**Kick-off: floor robot that vacuums and mops**

We supply a large home-appliance maker, which sells under its own label and reopens our price every year. It wants an entry-level robot that vacuums and wet-wipes hard floors and short carpet in flats, without supervision. Plan for 60,000 a year.

The factory cost may not exceed US$60 with battery, without dock and adapter, and it has to leave room for a cut each year. We are a plastics moulder with a hand-assembly line using electric screwdrivers. Our largest blanking press is 25 tonnes.

What the robot must do:

- Pass under furniture with 90 mm of clearance, and turn round between chair legs 420 mm apart. Soft parts may touch the legs.
- Travel at 0.3 m/s and cross door sills 15 mm high.
- Weigh no more than 3.2 kg empty.
- In room corners, pick up dirt at least 35 mm beyond its own hard edge.
- Hold 450 ml of dust and about 150 ml of water.
- Give 1,200 Pa of suction at the fan.
- Clean for two hours on one charge.
- Stop at the top of a staircase.
- Notice light contact with furniture, and survive meeting a wall at full speed, taken as 100 N on the nose.

It must work with the customer's present dock and adapter. The dock has two sprung contacts, 32 mm apart and 32 mm above the floor, and an infrared beacon. The adapter gives 19 V and 1.2 A through a 5.5 x 2.1 mm plug, which must also fit the robot directly.

Owners empty the dust and clear wound-up hair without tools. A service shop changes the battery with a screwdriver only. Expect hair, fine dust, splashes of mop water and daily use.

The designer's answer:

**Turning between chair legs, under a 90 mm bed**

The chair legs settle the plan. The robot turns about the midpoint between its driven wheels, so what counts is the farthest hard point from there. Square front corners would clean room corners better, but on a body 330 mm wide they lie about 165 mm out and 165 mm ahead, 233 mm from the centre, and sweep 467 mm. A round body with its axle 9.5 mm behind the middle reaches 184 mm at the nose and sweeps 368 mm. So it is round, and brushes do the corners. Each brush axis lies 133 mm from the bumper's centre and its bristles reach 74 mm. The bumper's rubbing band has a radius of 168 mm, which leaves 39 mm of reach.

The tail settles the least height. The water tank has to lie there, close to the floor, with its top at 17 mm. Above it come the chassis roof, an air duct and a 23 mm high blower that ends at 70 mm. That makes a deck at 80 mm, but the bin would then hold only 20 ml more than the brief's 450, so the deck lies at 85 mm. A laser scanner would have to fit in the 5 mm left and be paid for out of US$60, so the robot steers by a gyroscope and wheel encoders.

A dust drawer at the back would need the space of blower and duct. The bin therefore stands in a well between the wheels and lifts out under a lid. Ahead of it lies the roller, and ahead of that the battery, with the main board on top. Two hours at an average of 19 W need 38 Wh. Three 2.6 Ah cells hold 29 Wh and four 38.5 Wh, which leaves no margin, so I take four of 3.5 Ah, which hold 51.8 Wh.

**Getting 3.5 kg over a sill**

At the mass limit, with dust and water, the robot weighs 35 N. I take 28 N of it on the axle, 14 N a wheel. A 68 mm tyre meets a 15 mm edge at a horizontal distance of √(34² − 19²) = 28 mm, so climbing takes 14 × 0.028 = 0.39 N·m. A cheap brushed 370-size motor gives 11.5 mN·m at its current limit. Through 56:1 at 75% that is 0.48 N·m. Its 4,840 rpm become 86 rpm, or 0.31 m/s. In normal running, a wet pad and rolling drag cost about 6 N, hence 0.10 N·m a wheel, and the motor's rated 2.5 mN·m gives 0.105. At 0.48 N·m the last gear pair carries 29 N on teeth 4.5 mm wide at module 0.8. With a form factor of 0.3 that is 29 / (4.5 × 0.8 × 0.3) = 27 MPa at the root, which acetal (yield about 60 MPa) and moist nylon (about 40) stand for a short climb.

The gearbox is also the suspension arm. It pivots 44 mm behind the axle and lets the wheel drop 20 mm. A long, soft spring (0.2 N/mm, stretched 39 mm) puts about 8 N on each tyre. I keep the two springs below the axle load on purpose: with the mop on, the body floats on them. At a mass of 2.8 kg about 22 N lies on the axle, the springs carry 16 N of it, and pad and caster share the rest, an estimated 3 to 4 N on the pad. A pair that carried more than the whole axle load would lift the pad off the floor.

**Hair, air and water**

A motor in line with the roller would take its own 38 mm out of a 143 mm roller. I put it above the roller and drive through a gear pair and a toothed belt, 6.4:1, which gives about 1,170 rpm. The roller has six soft TPU blades and no bristles. Its free end sits in a block with a finger latch, so it tilts out by hand. The head is fixed to the chassis; a floating one would follow carpet better, but costs a frame and a flexible throat. The blades bend by 0.5 mm on the floor, and by 1.3 mm when the body sinks onto the arms' stops.

The 1,200 Pa comes from a bought brushless blower, drawing through bin, mesh and pleated filter. For water I weigh a pump against felt wicks. Four wicks cost next to nothing and need no wiring, so the price speaks for them. But they cannot be shut off, which a robot left alone needs, so it must be the pump.

**Walls and stairs**

The bumper covers the front half and slides 4 mm on two posts of the case. Two sprung arms push it out, and a light gate opens after about 1.1 mm of travel. In the 100 N blow each post takes 50 N at most, some 62 mm above its foot. As a free cantilever, 12.4 mm outside and 8 mm inside, it sees 3,100 / 155 = 20 MPa, and the top cover helps to hold its upper end. The bumper also carries the two dock contacts and an infrared board behind a tinted window. Three sensors look down at the floor, one at the nose and one ahead of each wheel.

**One set of moulds, many gears**

At 60,000 a year nearly every plastic piece earns a steel mould. Most housings are ABS, with 1° of draft on walls and 0.6° on ribs. One slide in the chassis mould forms the switch panel, and one in the top cover's the grille. The yearly price cut decides the gearing: both wheel drives and both brush drives share the same motor pinion, first gear and second gear, and only the last gear differs (56:1 and 40:1). Every mesh pairs acetal with nylon, which run better together than either on itself. One headed steel axle serves both wheels and the roller. The brush cases are acetal, so their output gears run in them without bushes.

Gaskets are die-cut foam. The scraper behind the roller is held by a 0.6 mm stainless strip. Its 420 mm of cut edge needs about 420 × 0.6 × 500 = 126 kN, or 13 tonnes, so holes and outline can go in one stroke of our press.

**Building and wiring it by hand**

Wheel modules, brush drives, roller module and caster are built on the bench. Caster, sensors, roller module, wheels, brush drives and blower go into the chassis, then bumper arms and main board. The bumper drops over its posts, the top cover closes it, and five screws from below hold the case. Bumper strip, scraper, battery, brushes and tank follow from underneath. The battery hatch hooks in at one edge and has two screws.

Each module has a plug on the main board. The wheel looms are clipped to the wheel hoods, with slack towards the arms, and the bumper's leads have slack for its travel. The pack's leads run over the roof of its bay and down to a plug inside.

**Against the brief**

- Furniture, 90 mm: met, 85.4 mm at the start button.
- Chair legs, 420 mm: met, 368 mm.
- Speed: not shown. 0.31 m/s at the motors' rated torque leaves 3%, and the estimated drag on hard floors nearly uses that torque up. Speed is to be measured there and on carpet; if it falls short, the wheels need a stronger motor.
- Sill: missed by friction. Torque is in doubt too: 3 N of drag a wheel, 19 mm above the edge, makes it 0.39 + 0.06 = 0.45 N·m against 0.48, so the motors' 0.7 A limit may have to rise. And a square 15 mm edge asks for a friction coefficient of 28/19 = 1.5, more than rubber gives, so the tread blocks must hook on to it and need more depth, to be set by trial. The caster's roller, 9.5 mm in radius, cannot climb it either, so the nose has to slide up on its sloping underside.
- Mass: I budget 2.8 kg; to be weighed.
- Corner reach: met, 39 mm diagonally ahead; straight out to the side it is only 14 mm.
- Dust: met only as the bin's gross volume, about 520 ml, 477 ahead of the mesh and 44 beside the filter. The inlet lies low, so the useful fill is smaller and is to be tested. Under a deck at 80 mm the bin would hold 470 ml, and with 20 ml to spare it would fall short. The wheel motors keep it narrow, so it has grown upwards, and deck and bumper with it: the 5 mm up to 85 add 161 × 58 × 5 mm³ = 47 ml ahead of the mesh. If the test still finds too little, will the buyer accept gross volume?
- Water: met for the volume, about 150 ml (19,000 mm² by 8 mm); missed for wiping without supervision. It seeps whenever the tank is on, so the tank must come off at the dock. Unsupervised, nobody takes it off, so a pump that shuts when idle must replace the wicks. The pump's place, its coupling to the tank and its wiring have to be worked out.
- Suction: met at the fan by its rating, but only down to 14.4 V; less at the floor. The pack runs down to 11.6 V, so a blower that still gives 1,200 Pa there has to be found.
- Two hours: missed at rated power. With every motor at its rated power, 23.6 W before the brushed motors' losses, and the brushed motors at an assumed 60%, 12 + 11.6 / 0.6 + 2.5 for the electronics = 34 W leaves 1.5 hours; 2.6 Ah cells would leave 1.1. At the average of 19 W it is 51.8 / 19 = 2.7 hours. But blower, wheels and electronics alone can take 12 + 2.6 / 0.6 + 2.5 = 19 W. That average is to be measured, and must stay below 25.9 W, or the robot needs thriftier motors or a larger pack.
- Stairs: to be tested forwards. The nose sensor looks 39 mm ahead of the trailing caster's contact. Backwards the robot is blind, and the tank fills the tail to within 3 mm of its edge, so a fourth sensor would not see the floor. The software must therefore let the robot back only over floor it has just crossed, and the manual must keep the dock, which it leaves backwards, well clear of stairs. This limit is to be tested too.
- Touch and wall: to be tested. The blow lands about 45 mm below the place where the posts hold the bumper, so the bumper also tips.
- Dock and adapter: met for the contacts, 32 mm apart at 32 mm, and for the plug, with a jack in the side. The adapter's 22.8 W cover the charger's 16.8 × 0.74 = 12.4 W. Homing on the beacon is to be tested.
- Care: missed in part. Bin and roller need no tool and the battery only a screwdriver, but hair wound under a side brush means undoing that brush's screw. The hub must snap on instead; its catch on the gear's shaft has to be worked out, and its hold on carpet to be tested.
- Splashes, fine dust and daily use: not shown. Hatch and axle bushes have no seals; these have to be worked out, and the brushed motors' life tested.
- US$60: not costed. Parts and labour must be priced before release, with room for the yearly cut. Shared gears and axle, fixed head and gyroscope serve it; the larger cells and the changes still to come eat into it.

**Blind at the tail, wet at the dock**

The model that follows has no pump, no deeper tread, no snap-on hubs, no seals at hatch and axle bushes, and no blower that gives 1,200 Pa down to 11.6 V. The test of the limit on reversing and the pump hold up its release, as a fall or a puddle can hurt someone; so do tread, hubs, seals and blower, which the brief needs.

design.py (build123d, millimetres) builds the pieces and their assembly, and ends with product, the parts list, where each made piece names the folder of its shop programs. Its other words: bodies: what moves as one, the first standing still; joins: how the copies of a body hold; joints: a tree, each at 0 in the pose drawn; stops: copies that meet at the end of a range; couples: gears, screws, belts and cables; followers: pushed along until they touch; rolls: how it runs on the floor; springs: their two ends; cables: drawn only; order: each copy with the way it comes from, and how far; show: about six seconds of the product at work; along: threaded on before the wire is fixed; limbs: a latch, tab or flap that bends as part of its piece; yearly: how many are made in a year; spec: the ratings, loads, sizes and flows of such a product; drives: what moves each axis; tools: tool points with their payload. Part 1 of 5:

FILE: design.py
"""Round robot vacuum and mop. The nose points to -y; +x is the robot's left."""

from collections import Counter, namedtuple
from functools import cache
from math import acos, atan2, cos, degrees, dist, hypot, radians, sin, sqrt, tan

from build123d import *


def polar(r, angle, about=(0, 0)):
    return about[0] + r * cos(radians(angle)), about[1] + r * sin(radians(angle))


def bearing_to(a, b):
    return degrees(atan2(b[1] - a[1], b[0] - a[0]))


def both(*points):
    """The points on the left side, then their images on the right."""
    return [(side * x, y) for side in SIDES for x, y in points]


SIDES = LEFT, RIGHT = 1, -1

# Mouldings
WALL, THIN = 2.8, 1.6  # housings, inner parts
DRAFT, RIB_DRAFT = 1.0, 0.6
SEAM_GAP = 0.3
Screw = namedtuple("Screw", "d head_d head_h pilot clearance boss")
ST29 = Screw(2.9, 5.5, 2.4, 2.3, 3.3, 6.2)
ST26 = Screw(2.6, 5.2, 1.0, 2.0, 3.0, 5.6)
ST22 = Screw(2.2, 4.2, 1.8, 1.7, 2.6, 5.0)
M25 = Screw(2.5, 5.0, 2.1, 2.5, 2.9, 0)
PRESS, PLAY = 0.05, 0.2  # off and on a moulded bore
MAGNET_D, MAGNET_H, MAGNET_SEAT = 6, 3, 6.15
PCB = 1.6

# Body
BODY_R, FLAT_R = 163, 118
BELLY_Z, RIM_Z, SEAM_Z, TOP_Z = 10, 22, 50, 85  # heights
KNEE_R = 130  # where the tangents of the belly's blend meet
CEILING_Z = TOP_Z - WALL
SEAM_R = BODY_R + 0.5
STEP_R, LEDGE_R, LEDGE_Z = 151, 157, 24.4
NOSE_ANGLE, NOSE_SCALLOPS, SCALLOP_D = 10.5, both((31.5, -158)), 14
WALL_END = [(STEP_R, 11), (BODY_R + 3, 16)]
DECK_R, SHOULDER_Z = 158, 81
TOWERS = both((48, -120), (124.5, -39)) + [(-26, 148)]
TOWER_BORE, TOWER_Z, TOWER_SEAT_Z, POST_D = 8, 73, 72, 6.6
NOSE_TOWERS, REAR_TOWERS, SPIGOT_Z = [t for t in TOWERS if t[1] == TOWERS[0][1]], [t for t in TOWERS if t[1] != TOWERS[0][1]], 75.5  # the front pair guides the bumper
LABEL_SIZE, LABEL_Y, LABEL_SINK, FILM = (102, 25), 33, 0.4, 0.25
SEAL_SIZE, SEAL_ANGLE, SEAL_SINK = (9.6, 17), -12, 0.8
PARTITIONS = [((52, 92), (67, 147)), ((88.5, 92), (107, 122)), ((52, 92), (88.5, 92)), ((88.5, 28), (88.5, 92))]  # round the bin and the blower
NOSE_RIBS, NOSE_RIB_Z = [((30, -91), (30, -147)), ((44.5, -91), (44.5, -143)), ((70, -91), (70, -133)), ((23.5, -108), (70, -108)), ((20, -131), (73, -131))], 27
PARTITION_Z = SEAM_Z - 1
BULKHEAD_R, BULKHEAD_Z = (153.5, 156), 46  # the bumper's flank receivers pass over it
BULKHEAD_SPANS, BULKHEAD_RIBS = ((15, 23), (42, 93)), (16, 21, 64, 71, 78, 85, 92)  # angles from the nose
PANEL_ANGLE, PANEL_R, PANEL_Z, PANEL_WALL = 35, 157.5, 34, 2  # switch and jack
PANEL_SIZE, ROCKER_AT, ROCKER_CUT, JACK_AT = (41, 18), -7.5, (19.2, 12.9), 12
GRILLE_SLOTS, GRILLE_PITCH, GRILLE_SLOT, GRILLE_Z = 17, 5, (2.6, 14), 61

# Battery
HATCH_X, HATCH_Y0, HATCH_T = 73, -91.5, 2
HATCH_SCREWS, HATCH_EAR_D, HATCH_EAR_Z = both((43, -96)), 9.6, 14.2
HATCH_REBATE, HATCH_RIB_Z = 0.6, 13.3
HATCH_TONGUES, TONGUE_W, TONGUE_REACH = (-48, 0, 48), 22, 1.8  # they hook over the roller frame's front wall
PACK_SIZE = (137, 38, 19.2)  # four 18650 cells with their board and sleeve
PACK_TOP = HATCH_RIB_Z + PACK_SIZE[2]
BAY_X, BAY_Y0, BAY_Y1, BAY_Z = 69.5, -90.3, -50.8, PACK_TOP + 1.4
PACK_PADS, PACK_PAD_SIZE = both((40, -76)), (36, 14, 2)
PACK_PLUG, PACK_PLUG_SIZE, NICHE_X, NICHE_Z = (6.5, -60), (25, 10, 7.6), (-10, 54), PACK_TOP + 7.9  # the plug lies in a niche over the pack

# Gearing, measured along the shafts from the motor's face
PINION_TEETH, WHEEL_TEETH, FINE, COARSE, SHIFT = 12, 48, 0.5, 0.8, 0.3
FINE_CENTRES = FINE * (PINION_TEETH + WHEEL_TEETH) / 2
STAGE_A, STAGE_B, STAGE_C = (2, 5), (5.4, 8), (8.8, 13.3)
END_PLAY, CASE_RIM, CASE_DEPTH = 0.3, 10.5, 15.3
COVER_FLOOR = CASE_DEPTH - THIN
GEAR_PIN, GEAR_PIN_LENGTH, GEAR_PIN_Z, PIN_FIT = 2, 16, 0.1, 0.03
AXLE_STEPS, AXLE_GROOVE = (-15, -5.2, 7, 13.4, 18.3), (16.75, 17.4)  # square head, journal, hexagon, tip
AXLE_SQUARE, AXLE_CORNERS, AXLE_D, GEAR_HEX, AXLE_TIP = 6.5, 8.9, 6, 5, 4
BUSH, BUSH_Z, BUSH_BOSS, TIP_BUSH, TIP_BUSH_Z = (AXLE_D, 9, 10), -3.5, 13, (AXLE_TIP, 7, 3), 13.6
BUSH_FLANGE, TIP_FLANGE, LEAD_IN = (12, 1.5), (9, 0.8), 0.4  # the flanges stop the press
Motor = namedtuple("Motor", "d length boss shaft reach screws")
MOTOR_370, MOTOR_385, MOTOR_500 = Motor(24.4, 30.8, 6.4, 2, 5, 17), Motor(27.7, 38, 10, 2.3, 6, 16), Motor(32, 19.5, 6.4, 2, 5, 17)
ENCODER_LENGTH = 6

# Drive wheels; places in the arm are (behind, above) the axle
TYRE_D, TYRE_W, TREAD_DEPTH, RIM_D = 68, 17, 1.6, 60
TREAD_BLOCKS, TREAD_BLOCK = 20, (11.5, 3.4)
WHEEL_X, WHEEL_Y, AXLE_Z, CASE_X = 119, 9.5, TYRE_D / 2, 128.5
WELL_X0, WELL_X1, WELL_X2 = 108.6, 133, 147.3
WELL_Y0, WELL_Y1, WELL_Y2, WELL_Y3 = -28.5, -13, 40.3, 46
WHEEL_GEAR_TEETH, TRAIN_ANGLE = 42, 25
ARM_SECOND = polar(COARSE * (PINION_TEETH + WHEEL_GEAR_TEETH) / 2, TRAIN_ANGLE)
ARM_FIRST = polar(FINE_CENTRES, TRAIN_ANGLE, ARM_SECOND)
ARM_MOTOR = polar(FINE_CENTRES, TRAIN_ANGLE, ARM_FIRST)
ARM_HEAD_R, ARM_TAIL_R, SLEEVE_R, SLEEVE_LENGTH = 19.9, 14.3, 14, 28
ARM_EARS = [polar(23.6, -40), polar(22.2, 125), polar(16.6, -60, ARM_MOTOR)]
ARM_PIVOT, PIVOT_D, PIVOT_LENGTH, ARM_SWING = (44, -6), 3, 10, 26
# The springs carry most of the load on the axle, never all. With the mop on, the body floats on them and the rest of its weight presses the pad,
# as drawn; without it, or as the pile mats, the arms rise this much more to their stops and the body sinks 1.15 at the axle
ARM_RISE = 1.5
PIVOT_ENDS, PIVOT_GRIP = (WELL_X0 - CASE_X + SEAM_GAP, WELL_X2 - CASE_X - SEAM_GAP), 7
PIVOT_Y, PIVOT_Z = WHEEL_Y + ARM_PIVOT[0], AXLE_Z + ARM_PIVOT[1]
SPRING_LUG, SPRING_LUG_R, SPRING_LUG_T = (36.5, 36.5), 3, 5
HOOK_NECK, HOOK_ANGLE = 2.6, 176  # the lug's thickness inside the spring's hook, and the hook's direction at mid swing
HOOK_REACH = 2.5  # each hook bears this far behind the face of its bar or lug
SPRING_X, SPRING_ANCHOR, SPRING_EYE = 131.2, (WELL_Y0 + 0.95, 57), (WHEEL_Y + SPRING_LUG[0], AXLE_Z + SPRING_LUG[1])  # y and z on the hood's front wall and on the arm
# Wound slightly open, so without initial tension: 8.5 N at the tyre with the wheel up and 4.5 N with it down
WHEEL_SPRING = dict(wire=0.6, outer=6, active_coils=40, free_length=37.5, fitted_length=round(dist(SPRING_ANCHOR, SPRING_EYE) - SPRING_LUG_R + 2 * HOOK_REACH, 1))
CARRIER_Z, CARRIER_ROOF, CHEEK_Y, CHEEK_Z, UP_STOP_Z = 24.6, 74, 59, 35, 57
CARRIER_EARS, OUTER_EAR, OUTER_EAR_Z = [(102.5, 13), (102.5, -22), (114, -34.5)], (152.8, 22), 32
UP_STOP, UP_STOP_SIZE, LOOM_CLIP = (139.2, 5.5), (9, 13), (99, 2, 53)
MOTOR_DOWN = polar(dist(ARM_PIVOT, ARM_MOTOR), bearing_to(ARM_PIVOT, ARM_MOTOR) + ARM_SWING, (PIVOT_Y, PIVOT_Z))  # y and z with the wheel down

# Microswitches, which trip 0.7 in
SWITCH_SIZE, SWITCH_PLUNGER, SWITCH_TRAVEL, SWITCH_PRESS = (5.8, 12.8, 6.5), 4, 2, 1.4
SWITCH_GAP, BIN_SWITCH, BIN_DIMPLE = SWITCH_PLUNGER - SWITCH_PRESS, (-66, 34), 1.2
SWITCH_PIN_PITCH, SWITCH_PIN = 5.08, 3.5
LIFT_SWITCH = (103, MOTOR_DOWN[0] - SLEEVE_R + 0.25 - SWITCH_GAP, MOTOR_DOWN[1])  # the middle of its face; the motor's sleeve trips it 18.5 down

# Side brushes; places in the gearbox are taken from the brush's axis
BRUSH, BRUSH_R, BRUSH_ARMS, BRUSH_DROOP = (105, -87), 74.5, 3, 13  # the sleeves aim the tips 7 below the floor
BRUSH_TURN = {LEFT: -2, RIGHT: -3}
HUB_D, HUB_Z, HUB_DOME, HUB_TOP, ARM_ROOT_Z = 24, 5, 4.8, 19.6, 10.7
SLEEVE, TUFT_ROOT, TUFT_TIP_W = (9, 22, 5.6, 4), (15, 3.6, 2), 10.5  # from, to, wide, high; from, wide, high
HUB_POCKET_D, HUB_POCKET_Z, HUB_DISH = 26.6, 21, (21, 16.5)
SIDE_GEAR_TEETH, SIDE_TOP, SIDE_ANGLE, SIDE_SHAFT, SIDE_HEX_Z = 30, 40, 128, 7, (20.2, 27.5)
SIDE_SECOND = polar(COARSE * (PINION_TEETH + SIDE_GEAR_TEETH) / 2, 40)
SIDE_FIRST = polar(FINE_CENTRES, -70, SIDE_SECOND)
SIDE_MOTOR, SIDE_MOTOR_ANGLE = polar(FINE_CENTRES, -140, SIDE_FIRST), -50
SIDE_CENTRE, SIDE_R, SIDE_BOSS_D, EAR_T = (9.6, 0), 26.3, 10.4, 2
SIDE_EARS = [polar(30.3, angle, SIDE_CENTRE) for angle in (0, 73, -132)]
SIDE_COVER_SCREWS = [polar(22.6, angle, SIDE_CENTRE) for angle in (129, -55)]

# Roller
ROLLER_Y, ROLLER_R, ROLLER_X0, ROLLER_X1 = -25, 19.5, -74, 68.6
BLADE_PRESS = 0.5  # the floor bends the blades by this much as drawn, and by 1.3 with the arms on their stops
ROLLER_Z = ROLLER_R - BLADE_PRESS
CORE_D, CORE_WALL, BLADE_SLEEVE, BLADES, BLADE_T, BLADE_SWING = 16, 1.5, 1.5, 6, 1.1, 58
BLADE_FOOT, SLEEVE_MARKS, MARK_ANGLE = (3, 1), [(0, 20), (-14.5, 3), (14.5, 3), (-45, 3), (45, 3)], 32  # wide and high; place and length
BLADE_FLATS, PLUG_FLANGE = (7, 54), 1.2  # the V lies between these distances from the middle
ROLLER_LENGTH = ROLLER_X1 - ROLLER_X0 - 2 * PLUG_FLANGE
FRAME_X, FRAME_Y0, FRAME_Y1, FRAME_R, FRAME_Z = 92, -48.5, 15.5, 9, 8
MOUTH_X0, MOUTH_X1, CHAMBER_R, HOOD_WALL = -76, 71.5, 20.3, 1.8
FRAME_EARS, FRAME_PAD, FOOT_X, FOOT_SPAN = both((97, -38), (97, -8)), 2.6, 80, 19
CLAMP_Y, CLAMP_W, CLAMP_T, CLAMP_PITCH, CLAMP_COLLAR, SCRAPER_T = 2.5, 9, 0.6, 53, 4.8, 1.2
CLAMP_SCREWS = [(k * CLAMP_PITCH, CLAMP_Y) for k in (-1.5, -0.5, 0.5, 1.5)]
WING_TIP, LIP_T = (99, -18), 1.4
BLOCK_X, BLOCK_GAP, BLOCK_T, BLOCK_TOP, END_R, IDLE_PIN, IDLE_BUSH = -77.9, 0.8, 11.3, 6.5, 14.3, (3, 20), (3, 6, 6)
BELT_X, BELT_CENTRES, BELT_W, BELT_T, PULLEY_TEETH = 73.5, 28.2, 4, 0.63, (14, 36)  # 2GT belt of 54 teeth, drawn 0.15 taut
BELT_MODULE, BELT_GEAR_TEETH, LAY_BUSH = 0.6, (12, 30), (GEAR_PIN, 4, 4)
LAY_ENDS = (STAGE_A[0], STAGE_C[1] + 0.1)
LAYSHAFT = (0, BELT_CENTRES)
BELT_MOTOR = (0, BELT_CENTRES + BELT_MODULE * sum(BELT_GEAR_TEETH) / 2)
BELT_SCREWS = both((11, 20)) + [(0, BELT_MOTOR[1] + 11)]

# Air path
THROAT, THROAT_Z, THROAT_Y, PORT_WALL, GASKET_T = (70, 12.5), 35.25, 4.05, 3, 3
OUTLET, OUTLET_Z, OUTLET_Y = (42, 13), 36.5, 86
BIN_X, BIN_Y0, BIN_Y1, BIN_Z, BIN_TOP, BIN_R, BIN_WALL, BIN_PLAY = 82.5, 5.6, 84.4, 23.4, 79, 9, 2, 0.4
BIN_RIM, BIN_LEAD, COVER_SEAL = BIN_TOP - 1, (1.2, 2.6), (3, 1.5)  # the lead-in that parts the gaskets; the seal's width and thickness
BIN_SWITCH_Z = BIN_Z + BIN_DIMPLE - SWITCH_GAP
FILTER_SIZE, FILTER_BAY, FILTER_Y, FILTER_SEAL_W, MESH_T, MESH_FRAME_T = (96, 49, 10), (99.7, 53), 78, 6, 0.2, 2
RAIL_Y = FILTER_Y - FILTER_SIZE[2] - MESH_FRAME_T - MESH_T - 0.1
LATCH_Y, LATCH_W, LATCH_Z, LATCH_BARB, LATCH_X = 40, 16, BIN_TOP - 12, 0.7, (BIN_X + 0.1, BIN_X + 1.8)
FLAP_SIZE, FLAP_Z, FLAP_GLUE, FLAP_OPEN = (THROAT[0] + 5, THROAT[1] + 10, 0.5), THROAT_Z + 2, 5, 70
FAN, FAN_R, FAN_H, FAN_Z, FAN_INLET = (8, 123), 32, 23, 47.4, 30
DUCT_R, DUCT_Z, DUCT_TOP = 30, 22, 46
FAN_EARS = [polar(37, angle) for angle in (20, 160, 210, 330)]

# Lid and button
LID_X, LID_Y0, LID_Y1, LID_R, LID_T, LID_OPEN = 92, -2, 102, 14, 3.5, 100
LID_SEAT_Z, LID_MAGNETS, LID_MAGNET_Z, LID_MAGNET_GAP = TOP_Z - LID_T, both((60, 94)), 80.5, 1.5  # about 5 N lifts the edge
LID_GRIP, SCOOP_WALL = (15, 94), 1.8  # half width and front of the bite in the lid's edge
SCOOPS = [(20, 87, 118, 8, 77.8), (17, 87.4, 101, 4, 72)]  # half width, front, back, corner and floor: a dish behind the lid and a well under its edge
HINGE_Y, HINGE_Z, HINGE_X, KNUCKLE_W, HINGE_PIN = -9.5, 80.5, 52, 10, (3, 16)
HINGE_PIN_X = (HINGE_X - HINGE_PIN[1] / 2 - 0.1, HINGE_X + HINGE_PIN[1] / 2 + 0.15)  # from the floor of its hole to the keeper's stop
KEEPER_SCREWS, KEEPER_Z, KEEPER_T, CRADLE_X, CRADLE_Z = both((71, HINGE_Y)), 75.6, 2.5, (HINGE_X + SEAM_GAP, HINGE_X + 5), HINGE_Z - HINGE_PIN[0] / 2 - 0.1
KEEPER_W = 7.4  # its front edge passes the roller's motor
BUTTON, BUTTON_D, BUTTON_GUIDE_Z, BUTTON_TRAVEL, TACT_H, TACT_D = (0, -94), 20, 79, 1, 8, 3

# Caster
CASTER_Y, CASTER_TRAIL, CASTER_WELL_R, CASTER_ROOF = -119.5, 11.5, 22.8, 28
TURRET_D, TURRET_Z, CASTER_D, CASTER_END_D, CASTER_W = 41, 11, 19, 15.4, 22
CASTER_PIN, STEM_D, STEM_Z, STEM_BOSS_Z, CLIP = (2, 28), 4, (19.5, 41), 38, (3.2, 7, 0.6)  # DIN 6799
CASTER_THROAT = 1.8  # between the lips that keep the roller's pin
STEM_GROOVE, POCKET_FRONT, COWL_Z = (STEM_BOSS_Z + 0.15, STEM_BOSS_Z + 0.8), CASTER_TRAIL - CASTER_D / 2 - 0.7, 5.5

# Drop sensors: x, y and the angle of the long side
DROP_SENSORS = [(0, -147, 0), (136.5, -43, 72.5), (-136.5, -43, -72.5)]
DROP_SIZE, DROP_Z, DROP_SEAT_Z, DROP_BOARD, DROP_SCREW_X, DROP_EYE_X = (29.4, 6.6), 17, 31, (43, 9), 18, 4.4
DROP_TUNNEL, DROP_MOUTH, DROP_WINDOW, DROP_WEDGE = (7.4, 4.2), 1.4, (7, 3.8, 1), 12
CASTER_BOARD_Z = 34.5

# Bumper, about its own centre; angles are taken from the nose
BUMPER_Y, BUMPER_R, BUMPER_WALL, BUMPER_Z, BUMPER_ANGLE, BUMPER_TRAVEL = -4.5, 165.6, 2.5, 19.5, 93.5, 4
STRIP_R, STRIP_T, STRIP_SINK, FLANGE_R, LUG_Z = (153, 165.3), 3, ST22.head_h, 152, 27
STRIP_SCREW_R = 161.8
STRIP_LUGS, STRIP_PILLARS = both(*[polar(STRIP_SCREW_R, angle - 90) for angle in (11.7, 51.5)]), both((STRIP_SCREW_R, 0))
STRIP_SCREWS = STRIP_LUGS + STRIP_PILLARS
BAND_R, BAND_Z, BAND_ANGLE, NOSE_R = 168.4, (24, 40), 77, 169.8
WINDOW_Z, WINDOW_ANGLE, SHELF_R = (46, 62), 70, 150
SENSOR_R, SENSOR_ANGLE, SENSOR_PAIRS, SENSOR_PITCH = (147, 161.5), 67, 15, 9
SHELF_Z = WINDOW_Z[1] - 0.2 - BUMPER_WALL
SENSOR_Z = SHELF_Z - 1.4  # room for the solder joints
SENSOR_SCREWS = [polar(155, side * angle - 90) for side in SIDES for angle in (22.5, 58.5)]
SENSOR_PLUG, SENSOR_WAYS = (0, -144.3), 13
RECEIVER_R, NOSE_RECEIVER, FLANK_RECEIVER, RECEIVER_TOE = 153.2, SENSOR_PITCH / 2, 5.5 * SENSOR_PITCH, 10  # for the dock's beacon and the remote
HOOD_ROOM, HOOD_T, HOOD_SLIT = (3.4, -1.8, 6.4, 7.6), 1.2, 2.6  # half width, back, front and height
CONTACT_X, CONTACT_Y, CONTACT_Z, CONTACT_D, CONTACT_LENGTH, CONTACT_HEAD = 16, -167.9, 32, 3, 8.5, (6, 1.2)
LEVER_PIVOT, LEVER_Z, LEVER_T, LEVER_TIP_R, LEVER_TIP_ANGLE = (62, -133), 29, 4, 3, 36
LEVER_PEG, LEVER_FLAG, LEVER_POST, LEVER_SWING, PEG_D = (0, 14), (0, 29), (83.5, -119), 7.5, 2.6
FLAG_SIZE, FLAG_COVER, LEVER_REST = (3, 1.6), 0.8, (LEVER_PIVOT[0] + 5.3, LEVER_PIVOT[1] + 25)  # the flag reaches so far past the beam; the rest lets the arm out 1 degree more
LEVER_SPRING = dict(wire=0.4, outer=4, active_coils=16, free_length=13.5, fitted_length=LEVER_POST[0] - LEVER_PIVOT[0] - PEG_D - 0.1)
LEVER_SPRING_Z = LEVER_Z + LEVER_T + 2.6

# Mop
TANK_R, TANK_Y, TANK_CORNER, TANK_BAY, TANK_BAY_R = 160.5, 51, 15, (0, 239.5), 110
FINGER, FINGER_R = (0, 147), 22.5
TANK_Z, TANK_TOP, TANK_SEAT_Z, TANK_WALL = 3.8, 16.8, 17, 2.5
TANK_MAGNETS, FILLER, FILLER_D = both((105, 68), (58, 126)), (-30, 72), 9
WICKS, WICK_D, WICK_T = both((28, 84), (84, 84)), 10, 2
TANK_KEYS, TANK_KEY = [x for x, _ in both((37, 0), (80.5, 0))], (5, 1)  # notches in its front edge, on ribs of the chassis
PLUG_CAP, PLUG_TAB = (14.6, 1.5), (FILLER[0], FILLER[1] + 12)
PAD_INSET, PAD_EDGE, PAD_T, BINDING_W, STITCH_Y = 3.6, 1.2, 3.4, 5, 96
HOOK_TAPES, HOOK_SIZE, HOOK_T = both((60, 64), (62, 110)), (60, 14), 0.8
PAD_TOP = TANK_Z - HOOK_T
PAD_Z = PAD_TOP - PAD_T  # 2.9 N with the tank dry and 4.3 N with it full squeeze the pile by 0.4

# Main board
BOARD_X, BOARD_Y0, BOARD_Y1, BOARD_NOSE, BOARD_Z = 72, -112, -53, (38, -138), 48
BOARD_SCREWS = both((64, -58.5), (15, -131))
Series = namedtuple("Series", "name pitch height")  # JST, with the plug in its header
SH, GH, PH, XH, VH = Series("SH", 1, 4.5), Series("GH", 1.25, 4.5), Series("PH", 2, 8), Series("XH", 2.5, 9.8), Series("VH", 3.96, 16.5)
Plug = namedtuple("Plug", "series ways x y angle")
PLUGS = {
    "battery": Plug(VH, 3, -22, -58, 0), "switch": Plug(VH, 2, 40, -58, 0), "jack": Plug(PH, 2, 51, -57.5, 0),
    "roller": Plug(XH, 2, 14, -57.5, 0), "fan": Plug(PH, 4, -38, -57.5, 0), "bin": Plug(PH, 2, -51, -57.5, 0),
    "left wheel": Plug(PH, 6, 67.5, -79, 90), "right wheel": Plug(PH, 6, -67.5, -79, 90),
    "left lift": Plug(PH, 2, 67.5, -67.5, 90), "right lift": Plug(PH, 2, -67.5, -67.5, 90),
    "left brush": Plug(PH, 2, 67.5, -90.5, 90), "right brush": Plug(PH, 2, -67.5, -90.5, 90),
    "left drop": Plug(PH, 4, 48, -107.5, 0), "right drop": Plug(PH, 4, -48, -107.5, 0),
    "front drop": Plug(PH, 4, -29, -133.5, 0), "caster": Plug(PH, 4, -33.5, -121, 90),
    "bumper": Plug(GH, SENSOR_WAYS, 0, -133.5, 180), "contacts": Plug(PH, 2, 28, -133.5, 0),
}
GATE_H, BUZZER, BUZZER_TOP = 10, (36, -96), BOARD_Z + PCB + 9.6


# ---------------------------------------------------------------- sketches and features

Via = namedtuple("Via", "x y")  # a point that an arc passes between its two neighbours
Knee = namedtuple("Knee", "x y")  # a corner that a parabola blends from one neighbour to the other
CUT, KEEP = Mode.SUBTRACT, Mode.INTERSECT
ON_BASE = (Align.CENTER, Align.CENTER, Align.MIN)


def outline(*points, r=0):
    """A closed outline of lines and arcs, its corners rounded by r."""
    with BuildSketch() as sketch:
        with BuildLine():
            for k, point in enumerate(points):
                ahead = points[(k + 1) % len(points)]
                if isinstance(point, Via):
                    ThreePointArc(points[k - 1], tuple(point), ahead)
                elif isinstance(point, Knee):
                    Bezier(points[k - 1], tuple(point), ahead)
                elif not isinstance(ahead, (Via, Knee)):
                    Line(point, ahead)
        make_face()
        if r:
            fillet(sketch.vertices(), r)
    return sketch.sketch


def slab(x0, x1, y0, y1, r=0):
    return outline((x0, y0), (x1, y0), (x1, y1), (x0, y1), r=r)


def rectangle(size, at=(0, 0), r=0, grow=0):
    w, h = size[0] / 2 + grow, size[1] / 2 + grow
    return slab(at[0] - w, at[0] + w, at[1] - h, at[1] + h, r)


def discs(d, *points):
    with BuildSketch() as sketch:
        with Locations(*points or [(0, 0)]):
            Circle(d / 2)
    return sketch.sketch


def hexagon(across_flats):
    return outline(*[polar(across_flats / sqrt(3), 60 * k) for k in range(6)])


def link(a, ra, b, rb):
    """Two circles and the tangents between them."""
    way, lean = bearing_to(a, b), degrees(acos((ra - rb) / dist(a, b)))
    return outline(polar(ra, way + lean, a), polar(rb, way + lean, b), Via(*polar(rb, way, b)),
                   polar(rb, way - lean, b), polar(ra, way - lean, a), Via(*polar(ra, way + 180, a)))


def sector(r0, r1, half_angle, r=0):
    """Part of a ring, symmetric about the nose."""
    a, b = -90 - half_angle, -90 + half_angle
    return outline(polar(r0, a), polar(r1, a), Via(0, -r1), polar(r1, b), polar(r0, b), Via(0, -r0), r=r)


def paired(sketch):
    return sketch + sketch.mirror(Plane.YZ)


def rounded_off(sketch, r):
    with BuildSketch() as result:
        add(sketch)
        fillet([v for v in result.vertices() if abs(v.Y) > 1e-6], r)
    return result.sketch


def gear_teeth(module, teeth, shift):
    """Involute teeth at 20 degrees, thinned by 0.08 module for backlash; one tooth lies on +x."""
    pitch_r, pressure = module * teeth / 2, radians(20)
    base, root, tip = pitch_r * cos(pressure), pitch_r + module * (shift - 1.25), pitch_r + module * (shift + 1)
    involute = lambda r: degrees(tan(acos(base / r)) - acos(base / r))
    half = lambda r: (90 + degrees(2 * shift * tan(pressure) - 0.08)) / teeth + involute(pitch_r) - involute(max(r, base))
    foot = max(root, base)
    waist, points = 0.6 * foot + 0.4 * tip, []
    for k in range(teeth):
        on = lambda r, flank: polar(r, 360 * k / teeth + flank * half(r))
        tooth = [on(foot, -1), Via(*on(waist, -1)), on(tip, -1), on(tip, 1), Via(*on(waist, 1)), on(foot, 1)]
        points += [on(root, -1), *tooth, on(root, 1)] if root < base else tooth
    return outline(*points)


def pulley_r(teeth):
    return teeth / radians(180) - 0.254


def pulley_teeth(teeth):
    """2GT grooves, 0.75 deep."""
    r, pitch, points = pulley_r(teeth), 360 / teeth, []
    half = degrees(0.6 / r)
    for k in range(teeth):
        points += [polar(r, k * pitch - half), Via(*polar(r - 0.75, k * pitch)), polar(r, k * pitch + half), Via(*polar(r, (k + 0.5) * pitch))]
    return outline(*points)


def prism(sketch, z0, z1, draft=DRAFT, mode=Mode.ADD, on=Plane.XY):
    """Extrudes the sketch from z0 to z1, narrowing on the way by the draft."""
    way = (0, 0, 1 if z1 > z0 else -1)
    solids = extrude(Pos(0, 0, z0) * sketch, abs(z1 - z0), dir=way, mode=Mode.PRIVATE).solids()
    if draft:
        solids = [s.draft([f for f in s.faces() if abs(f.normal_at().Z) < 1e-6], Plane((0, 0, z0), z_dir=way), draft) for s in solids]
    add([on.location * s for s in solids], mode=mode)


def turned(*profile, half_angle=0, mode=Mode.ADD, on=Plane.XY):
    """Revolves (radius, height) points about z: all round, or by half_angle each side of the nose."""
    section = Rot(0, 0, -90 - half_angle) * Plane.XZ.location * outline(*profile)
    add(on.location * revolve(section, Axis.Z, 2 * half_angle or 360, mode=Mode.PRIVATE), mode=mode)


def posts(points, d, z0, z1, draft=RIB_DRAFT, mode=Mode.ADD):
    """Round posts that rise, or hang, from z0 and are d across at their ends z1."""
    prism(discs(d + 2 * lean(z0, z1, draft), *points), z0, z1, draft, mode)


def holes(points, d, z0, z1, draft=0):
    """Cored holes, d across at their mouths z0."""
    prism(discs(d, *points), z0, z1, draft, CUT)


def pilots(points, screw, z0, z1):
    """Pilot holes for thread-forming screws, with a lead-in at the mouth z0."""
    r, lead = screw.pilot / 2 + 0.04, z0 + (0.4 if z1 > z0 else -0.4)
    with Locations(*points):
        turned((0, z0), (r + 0.25, z0), (r, lead), (r - lean(lead, z1, RIB_DRAFT), z1), (0, z1), mode=CUT)


def lead_in(points, d, z, way, size=LEAD_IN):
    """Chamfers the mouths, at z, of bores that run the way given."""
    end = z + way * (size + 0.1)
    with Locations(*points):
        turned((0, z), (d / 2 + size, z), (d / 2 - 0.1, end), (0, end), mode=CUT)


def waisted(points, d, z0, z1, land=2.8):
    """A through hole, cored from both sides, with a straight land in the middle."""
    low, high = (z0 + z1 - land) / 2, (z0 + z1 + land) / 2
    mouth = d / 2 + lean(z0, low, RIB_DRAFT)
    with Locations(*points):
        turned((0, z0), (mouth, z0), (d / 2, low), (d / 2, high), (mouth, z1), (0, z1), mode=CUT)


def tapered(size, depth):
    """The mouth of a drafted socket that grips a shank of this size at its floor."""
    return size + 2 * lean(0, depth, RIB_DRAFT) - 0.08


def at(point, z, angle=0):
    return Location((*point, z), (0, 0, angle))


def under(point, z, angle=0):
    return at(point, z, angle) * Rot(180, 0, 0)


def radial(points):
    """Places whose y axes point away from the body's centre."""
    return [Location(point, bearing_to((0, 0), point) - 90) for point in points]


def lean(z0, z1, draft=DRAFT):
    return abs(z1 - z0) * tan(radians(draft))


def facing(axis, at):
    """A plane for side features: z along the axis, y up."""
    return Plane(at, x_dir=Vector(0, 0, 1).cross(Vector(axis)), z_dir=axis)


def handed(left_piece, plane):
    with BuildPart() as piece:
        add(left_piece)
        mirror(about=plane, mode=Mode.REPLACE)
    return piece.part


ORIGIN = [(0, 0)]
ALONG_X = facing((1, 0, 0), (0, 0, 0))  # sketches in (y, z)
ALONG_Y = facing((0, -1, 0), (0, 0, 0))  # sketches in (x, z), heights in -y
PANEL = facing((*polar(1, PANEL_ANGLE), 0), (*polar(PANEL_R, PANEL_ANGLE), PANEL_Z))


def arm_frame(side):
    return Plane((side * CASE_X, WHEEL_Y, AXLE_Z), x_dir=(0, 1, 0), z_dir=(side, 0, 0)).location


def side_frame(side):
    x, y = polar(1, SIDE_ANGLE)
    return Plane((side * BRUSH[0], BRUSH[1], SIDE_TOP), x_dir=(side * x, y, 0), z_dir=(0, 0, -1)).location


def belt_frame(side=LEFT):
    return Plane((BELT_X, ROLLER_Y, ROLLER_Z), x_dir=(0, 1, 0), z_dir=(1, 0, 0)).location


def within(frame, side, point=(0, 0), z=0, angle=0):
    """A place in a gearbox; the right side is the left's image."""
    return frame(side) * Location((point[0], side * point[1], z), (0, 0, side * angle))


def belly_at(r):
    """Height and slope of the underside at a radius."""
    a, b, rise = BODY_R - 2 * KNEE_R + FLAT_R, KNEE_R - FLAT_R, RIM_Z - BELLY_Z
    t = (sqrt(b * b + a * (r - FLAT_R)) - b) / a
    return BELLY_Z + rise * t * t, degrees(atan2(rise * t, a * t + b))


def seal_plane():
    """The flat under the fifth screw well that takes the warranty seal; z points into the chassis."""
    x, y = TOWERS[1]
    z, slope = belly_at(hypot(x, y))
    normal = Vector(*polar(-sin(radians(slope)), bearing_to((0, 0), (x, y))), cos(radians(slope)))
    across = Vector(*polar(1, SEAL_ANGLE), 0)
    return Plane((x, y, z + SEAL_SINK), x_dir=across - normal * across.dot(normal), z_dir=normal)


SIDE_SCREWS = [tuple(within(side_frame, side, ear).position)[:2] for side in SIDES for ear in SIDE_EARS]
FAN_SCREWS = [(FAN[0] + x, FAN[1] + y) for x, y in FAN_EARS]
DROP_SCREWS = [polar(end * DROP_SCREW_X, angle, (x, y)) for x, y, angle in DROP_SENSORS for end in SIDES]
CASTER_BOARD_SCREWS = both((DROP_SCREW_X, CASTER_Y + CASTER_TRAIL))
FOOT_SCREWS = [(FOOT_X, ROLLER_Y + end * FOOT_SPAN) for end in SIDES]


# ---------------------------------------------------------------- chassis and top cover


def belly_profile(inset):
    """The underside, or a surface so far inside it, out to the foot of the side wall."""
    return [(0, BELLY_Z + inset), (FLAT_R, BELLY_Z + inset), Knee(KNEE_R - inset / 6, BELLY_Z + inset), (BODY_R - inset, RIM_Z + 0.7 * inset)]


def front_zone(behind=0):
    """All that lies ahead of the ends of the rear side wall."""
    (x0, y0), (x1, y1) = WALL_END
    return outline((x1, -180), (x1, y1 + behind), (x0 - 9, y0 - 3 + behind), (9 - x0, y0 - 3 + behind), (-x1, y1 + behind), (-x1, -180))


def tank_outline(inset=0, front=None, notch=True):
    """front: the inset of the straight edge and the finger notch, where it differs."""
    front = inset if front is None else front
    shape = (discs(2 * (TANK_R - inset)) & slab(-170, 170, TANK_Y + front, 170)) - discs(2 * (TANK_BAY_R + inset), TANK_BAY)
    shape = rounded_off(shape, TANK_CORNER - inset)
    return shape - discs(2 * (FINGER_R + front), FINGER) if notch else shape


def finger_recess(grow=0):
    return link((-8, 128), 6 + grow, (8, 128), 6 + grow) + (discs(2 * (24 + grow), (0, 113)) & slab(-30, 30, 128, 150))


def hatch_outline(grow=0):
    return outline((-HATCH_X - grow, FRAME_Y0 + 4), (-HATCH_X - grow, HATCH_Y0 - grow), (HATCH_X + grow, HATCH_Y0 - grow), (HATCH_X + grow, FRAME_Y0 + 4), r=3.5 + grow)


def hatch_ears(grow=0):
    x, y = HATCH_SCREWS[0]
    return paired(link((x, y), HATCH_EAR_D / 2 + grow, (x, HATCH_Y0 + 1), HATCH_EAR_D / 2 + grow))


def plug_niche(grow=0, span=NICHE_X):
    half = PACK_PLUG_SIZE[1] / 2 + 0.4 + grow
    return slab(span[0] - grow, span[1] + grow, PACK_PLUG[1] - half, PACK_PLUG[1] + half, 1 + grow)


def plug_outline(grow=0):
    return discs(PLUG_CAP[0] + 2 * grow, FILLER) + link(FILLER, 4.5 + grow, PLUG_TAB, 4 + grow)


def tank_keys(grow=0):
    return Sketch() + [slab(x - TANK_KEY[0] / 2 - grow, x + TANK_KEY[0] / 2 + grow, TANK_Y - 2, TANK_Y + TANK_KEY[1] + grow) for x in TANK_KEYS]


def hatch_tongues(grow=0):
    return Sketch() + [slab(x - TONGUE_W / 2 - grow, x + TONGUE_W / 2 + grow, FRAME_Y0 - 1, FRAME_Y0 + TONGUE_REACH + grow) for x in HATCH_TONGUES]


def carrier_outline(grow=0, rear=CHEEK_Y):
    step = WELL_Y1 - 3 - grow
    return outline((WELL_X0 - grow, rear), (WELL_X0 - grow, WELL_Y0 - grow), (WELL_X1 + grow, WELL_Y0 - grow), (WELL_X1 + grow, step), (WELL_X2 + grow, step), (WELL_X2 + grow, rear), r=1.5)


def drop_outline(grow=0, sensors=DROP_SENSORS):
    return Sketch() + [Location((x, y), angle) * rectangle(DROP_SIZE, r=1.8 + grow, grow=grow) for x, y, angle in sensors]


def panel_cutouts():
    return rectangle(ROCKER_CUT, (ROCKER_AT, 0)) + discs(8.3, (JACK_AT, 0))


def chassis_fittings():
    """What stands on the chassis' floor, trimmed to the middle of its wall"""
    foot, caster, brushes = BELLY_Z + WALL / 4, [(0, CASTER_Y)], both(BRUSH)
    with BuildPart() as fittings:
        # Roofs over the recesses
        prism(tank_outline(-WALL - 0.6, notch=False) + finger_recess(WALL), foot, TANK_SEAT_Z + WALL)
        prism(plug_outline(3), TANK_SEAT_Z, BIN_Z - WALL - 0.3)
        prism(hatch_outline(WALL), foot, BELLY_Z + HATCH_T + WALL)
        prism(hatch_ears(2), foot, HATCH_EAR_Z + 2)
        prism(slab(-BAY_X - 2.4, BAY_X + 2.4, BAY_Y0 - WALL, FRAME_Y0, 4.2), foot, BAY_Z + WALL)
        prism(plug_niche(2), BAY_Z + 1, NICHE_Z + 2)
        prism(discs(2 * (CASTER_WELL_R + WALL), *caster), foot, CASTER_ROOF + WALL)
        with Locations(*radial(brushes)):
            turned((0, foot), (HUB_DISH[0] + 2.6, foot), (HUB_POCKET_D / 2 + WALL, HUB_DISH[1] + 1.4), (HUB_POCKET_D / 2 + WALL - 0.1, HUB_POCKET_Z + 0.6),
                   (HUB_POCKET_D / 2, HUB_POCKET_Z + WALL), (0, HUB_POCKET_Z + WALL))
        # Step behind the bumper strip, wheel well collars, sensor seats
        prism((front_zone(WALL) - discs(2 * (STEP_R - WALL))), foot, LEDGE_Z)
        prism(paired(carrier_outline(2) - carrier_outline(-0.2, CHEEK_Y + 5)), foot, CARRIER_Z, RIB_DRAFT)
        prism(drop_outline(2.2), foot, DROP_SEAT_Z, RIB_DRAFT)
        prism(rectangle(SWITCH_SIZE, BIN_SWITCH, 1, THIN), foot, BIN_SWITCH_Z - 2.4, RIB_DRAFT)
        prism(Rot(0, 0, PANEL_ANGLE) * slab(PANEL_R - PANEL_WALL - 0.2, BODY_R + 2, -PANEL_SIZE[0] / 2 - WALL, PANEL_SIZE[0] / 2 + WALL), foot, PANEL_Z + PANEL_SIZE[1] / 2 + WALL, RIB_DRAFT)
        # Floor ribs
        across = [slab(1 - WELL_X0, WELL_X0 - 1, y - 0.8, y + 0.8) for y in (FRAME_Y1 + 3.3, LABEL_Y)]
        prism(paired(Sketch() + [slab(x - 0.8, x + 0.8, FRAME_Y1 + 3, TANK_Y - 1) for x in (15, 45, 75)]) + across, foot, 18, RIB_DRAFT)
        prism(paired(Sketch() + [slab(x - 0.8, x + 0.8, TANK_Y + 1, BIN_Y1) for x in (15, 45, 75)]) + slab(-78, 78, 66, 67.6), foot, BIN_Z - WALL - 0.3, 0)
        prism(paired(Sketch() + [link(a, 1.2, b, 1.2) for a, b in PARTITIONS]), foot, PARTITION_Z, RIB_DRAFT)
        prism(paired(Sketch() + [link(a, 1, b, 1) for a, b in NOSE_RIBS]), foot, NOSE_RIB_Z, RIB_DRAFT)
        # Ribbed bulkhead behind the bumper, open for the bumper's arms and leads
        spans = [Rot(0, 0, (start + end) / 2) * sector(*BULKHEAD_R, (end - start) / 2) for start, end in BULKHEAD_SPANS]
        ribs = [Rot(0, 0, angle) * slab(-0.9, 0.9, -BULKHEAD_R[0] - 1, -STEP_R) for angle in BULKHEAD_RIBS]
        prism(paired(Sketch() + spans + ribs), LEDGE_Z, BULKHEAD_Z, RIB_DRAFT)
        # Towers and screw bosses
        prism(discs(TOWER_BORE + 4.4, *TOWERS), foot, TOWER_Z, RIB_DRAFT)
        with Locations(*NOSE_TOWERS):
            turned((0, TOWER_Z), (POST_D / 2 + 0.02, TOWER_Z), (POST_D / 2, SPIGOT_Z - 0.7), (POST_D / 2 - 0.7, SPIGOT_Z), (0, SPIGOT_Z))
        posts(both(*CARRIER_EARS), ST29.boss, foot, CARRIER_Z)
        posts(both(OUTER_EAR), ST29.boss, foot, OUTER_EAR_Z)
        posts(FRAME_EARS, ST29.boss, foot, ROLLER_Z - THIN)
        posts(SIDE_SCREWS, ST29.boss, foot, SIDE_TOP - CASE_RIM - EAR_T)
        posts(FAN_SCREWS, ST29.boss, foot, DUCT_TOP - EAR_T)
        posts(HATCH_SCREWS, ST29.boss, foot, HATCH_EAR_Z + 10)
        posts(DROP_SCREWS, ST22.boss, foot, DROP_SEAT_Z)
        posts(BOARD_SCREWS, ST29.boss, CASTER_ROOF + 1, BOARD_Z)
        posts([(BUTTON[0], BAY_Y0 + 3)], 3.5, BAY_Z, BOARD_Z)
        posts(CASTER_BOARD_SCREWS, ST22.boss, foot, CASTER_BOARD_Z)
        posts(caster, STEM_D + 4.4, CASTER_ROOF, STEM_BOSS_Z)
        posts(both(LEVER_PIVOT), 8, foot, LEVER_Z)
        posts(both(LEVER_PIVOT), 4.4, LEVER_Z, LEVER_Z + LEVER_T + PLAY)
        posts(both(LEVER_REST), 4, foot, LEVER_Z + LEVER_T)
        posts(both(LEVER_POST), 4.4, foot, LEVER_Z + LEVER_T)
        posts(both(LEVER_POST), PEG_D, LEVER_Z + LEVER_T, LEVER_SPRING_Z + 3.5)
        posts(both(*TANK_MAGNETS[:2]), MAGNET_D + 3.6, foot, TANK_SEAT_Z + MAGNET_H + THIN)
        turned(*belly_profile(WALL / 2), (BODY_R - WALL / 2, TOP_Z), (0, TOP_Z), mode=KEEP)
    return fittings.part


def caster_plateau():
    """The keyhole-shaped platform round the caster and the front drop sensor."""
    with BuildPart() as plateau:
        prism(discs(2 * CASTER_WELL_R + 9, (0, CASTER_Y)) + slab(-19.5, 19.5, -160, CASTER_Y), BELLY_Z + 9, BELLY_Z - 1, 15)
        turned((FLAT_R - 6, BELLY_Z + 1), (FLAT_R - 6, BELLY_Z), (141, BELLY_Z), (156.5, 20.2), (155.5, 20.8), (138, 14.9), (124, BELLY_Z + 1.6), mode=KEEP)
    return plateau.part

@cache
def make_chassis():
    below, caster, brushes = BELLY_Z - 1, [(0, CASTER_Y)], both(BRUSH)
    with BuildPart() as chassis:
        turned(*belly_profile(0), (SEAM_R, SEAM_Z), (SEAM_R - 1.3, SEAM_Z), (SEAM_R - 1.35, SEAM_Z + 1.5), (SEAM_R - WALL, SEAM_Z + 1.5), *belly_profile(WALL)[::-1])
        add(chassis_fittings())
        # The bumper takes the place of the front wall
        prism(front_zone() - discs(2 * STEP_R) - sector(140, LEDGE_R + 9, NOSE_ANGLE), below, RIM_Z, mode=CUT)
        prism(front_zone() - discs(2 * LEDGE_R), SEAM_Z + 2, below, RIB_DRAFT, CUT)
        holes(NOSE_SCALLOPS, SCALLOP_D, LEDGE_Z, below, RIB_DRAFT)
        add(caster_plateau())
        # Recesses in the underside
        prism(tank_outline(-0.6, notch=False) + finger_recess() - tank_keys(-0.5), below, TANK_SEAT_Z, mode=CUT)
        prism(plug_outline(1), TANK_SEAT_Z, TANK_SEAT_Z + PLUG_CAP[1] + 0.1, mode=CUT)
        prism(hatch_outline(SEAM_GAP), below, BELLY_Z + HATCH_T, mode=CUT)
        prism(hatch_ears(SEAM_GAP), below, HATCH_EAR_Z, mode=CUT)
        prism(slab(-BAY_X, BAY_X, BAY_Y0, BAY_Y1, 2), below, BAY_Z, RIB_DRAFT, CUT)
        prism(rectangle(LABEL_SIZE, (0, LABEL_Y), 3, 1), below, BELLY_Z + LABEL_SINK, 0, CUT)
        holes(caster, 2 * CASTER_WELL_R, below, CASTER_ROOF, RIB_DRAFT)
        apron = [(5, CASTER_Y + CASTER_WELL_R - 2), (5.5, HATCH_Y0 - 3), (13, HATCH_Y0 + 1)]  # a shallow run-out from the caster's well to the hatch
        prism(outline(*apron, *[(-x, y) for x, y in apron[::-1]]), BELLY_Z, BELLY_Z + 0.5, 30, CUT)
        with Locations(*radial(brushes)):
            turned((0, below), (HUB_DISH[0] + 1.2, below), (HUB_POCKET_D / 2, HUB_DISH[1]), (HUB_POCKET_D / 2 - 0.1, HUB_POCKET_Z), (0, HUB_POCKET_Z), mode=CUT)
        for sensor in DROP_SENSORS[1:]:
            loft([Pos(0, 0, z) * drop_outline(grow, [sensor]) for grow, z in ((5.2, BELLY_Z), (2.3, 14.2), (0.3, DROP_Z + 0.8))], mode=CUT)
        # Openings for roller, wheels, sensors and shafts
        prism(slab(-FRAME_X - SEAM_GAP, FRAME_X + SEAM_GAP, FRAME_Y0 - SEAM_GAP, FRAME_Y1 + SEAM_GAP, FRAME_R + SEAM_GAP), ROLLER_Z, below, mode=CUT)
        well = outline((WELL_X0, WELL_Y0), (WELL_X1, WELL_Y0), (WELL_X1, WELL_Y1), (WELL_X2, WELL_Y1), (WELL_X2, WELL_Y2), (CASE_X + 1.8, WELL_Y2), (CASE_X + 1.8, WELL_Y3), (WELL_X0, WELL_Y3), r=2)
        prism(paired(well), CARRIER_Z + 1, below, RIB_DRAFT, CUT)
        prism(drop_outline(0.15), DROP_SEAT_Z, below, RIB_DRAFT, CUT)
        holes(brushes, SIDE_BOSS_D + 0.4, HUB_POCKET_Z, HUB_POCKET_Z + WALL)
        waisted(caster, STEM_D + PLAY / 2, CASTER_ROOF, STEM_BOSS_Z)
        prism(paired(rectangle((6.8, 5.5), (DROP_EYE_X, CASTER_Y + CASTER_TRAIL), 1)), CASTER_ROOF - 1, BAY_Z + WALL, mode=CUT)
        prism(rectangle((THIN, 8), (0, CASTER_Y + CASTER_TRAIL)), CASTER_ROOF + WALL, CASTER_BOARD_Z)  # shades the caster's receiver from its emitter
        prism(plug_niche(), BAY_Z - 1, NICHE_Z, RIB_DRAFT, CUT)
        prism(plug_niche(0.3, (PLUGS["battery"].x - 7, NICHE_X[0] + 1.5)), BAY_Z - 1, NICHE_Z + 3, RIB_DRAFT, CUT)
        for end in SIDES:
            prism(rectangle((THIN, PACK_PLUG_SIZE[1] + 1), (PACK_PLUG[0] + end * (PACK_PLUG_SIZE[0] / 2 + 1), PACK_PLUG[1])), NICHE_Z + 0.5, NICHE_Z - 2, 0)
        # The bin switch stands on two ledges, over a trench for its pins that lets the leads out at the front
        (x, y), base = BIN_SWITCH, BIN_SWITCH_Z - SWITCH_SIZE[2]
        prism(rectangle(SWITCH_SIZE, BIN_SWITCH, grow=0.1), BIN_Z, base, 0, CUT)
        prism(slab(x - 1.8, x + 1.8, y - SWITCH_SIZE[1] / 2 - 3, y + SWITCH_SIZE[1] / 2), BIN_Z, base - SWITCH_PIN - 0.4, RIB_DRAFT, CUT)
        # Switch panel
        prism(rectangle(PANEL_SIZE, r=2, grow=0.15), 8, 0, mode=CUT, on=PANEL)
        prism(panel_cutouts(), 1, -PANEL_WALL - 1, 0, CUT, PANEL)
        # Screw wells and pilot holes
        socket = [(ST29.clearance / 2, TOWER_SEAT_Z), (POST_D / 2 + 0.1, TOWER_SEAT_Z), (POST_D / 2 + 0.4, TOWER_Z), (0, TOWER_Z)]
        spigot = [(ST29.clearance / 2, SPIGOT_Z), (0, SPIGOT_Z)]
        for point, tower in zip(TOWERS, radial(TOWERS)):
            mouth, r = belly_at(tower.position.length)[0] + 2, TOWER_BORE / 2
            with Locations(tower):
                turned((0, mouth - 6), (r + 3, mouth - 6), Knee(r + 0.3, mouth - 2.2), (r, mouth), (r - lean(mouth, TOWER_SEAT_Z, RIB_DRAFT), TOWER_SEAT_Z - WALL), (ST29.clearance / 2, TOWER_SEAT_Z - WALL),
                       *(spigot if point in NOSE_TOWERS else socket), mode=CUT)
        prism(rectangle(SEAL_SIZE, r=1.9, grow=0.9), -2, 0, 18, CUT, seal_plane())
        pilots(both(*CARRIER_EARS), ST29, CARRIER_Z, CARRIER_Z - 9.5)
        pilots(both(OUTER_EAR), ST29, OUTER_EAR_Z, OUTER_EAR_Z - 9.5)
        pilots(FRAME_EARS, ST29, ROLLER_Z - THIN, BELLY_Z + 1.1)
        pilots(SIDE_SCREWS, ST29, SIDE_TOP - CASE_RIM - EAR_T, 17)
        pilots(FAN_SCREWS, ST29, DUCT_TOP - EAR_T, TANK_SEAT_Z + WALL + 1)
        pilots(HATCH_SCREWS, ST29, HATCH_EAR_Z, HATCH_EAR_Z + 8.4)
        pilots(DROP_SCREWS, ST22, DROP_SEAT_Z, 20)
        pilots(BOARD_SCREWS, ST29, BOARD_Z, BAY_Z + WALL)
        pilots(CASTER_BOARD_SCREWS, ST22, CASTER_BOARD_Z, CASTER_ROOF + 1.05)
        pilots(both(LEVER_PIVOT), ST22, LEVER_Z + LEVER_T + PLAY, 19.5)
        holes(TANK_MAGNETS, MAGNET_SEAT, TANK_SEAT_Z, TANK_SEAT_Z + MAGNET_H)
    return chassis.part


def lid_outline(grow=0):
    return slab(-LID_X - grow, LID_X + grow, LID_Y0 - grow, LID_Y1 + grow, LID_R + grow)


def bin_outline(grow=0):
    return slab(-BIN_X - grow, BIN_X + grow, BIN_Y0 - grow, BIN_Y1 + grow, BIN_R + grow)


def grille():
    return Sketch() + [rectangle(GRILLE_SLOT, ((k - GRILLE_SLOTS // 2) * GRILLE_PITCH, GRILLE_Z), 1) for k in range(GRILLE_SLOTS)]
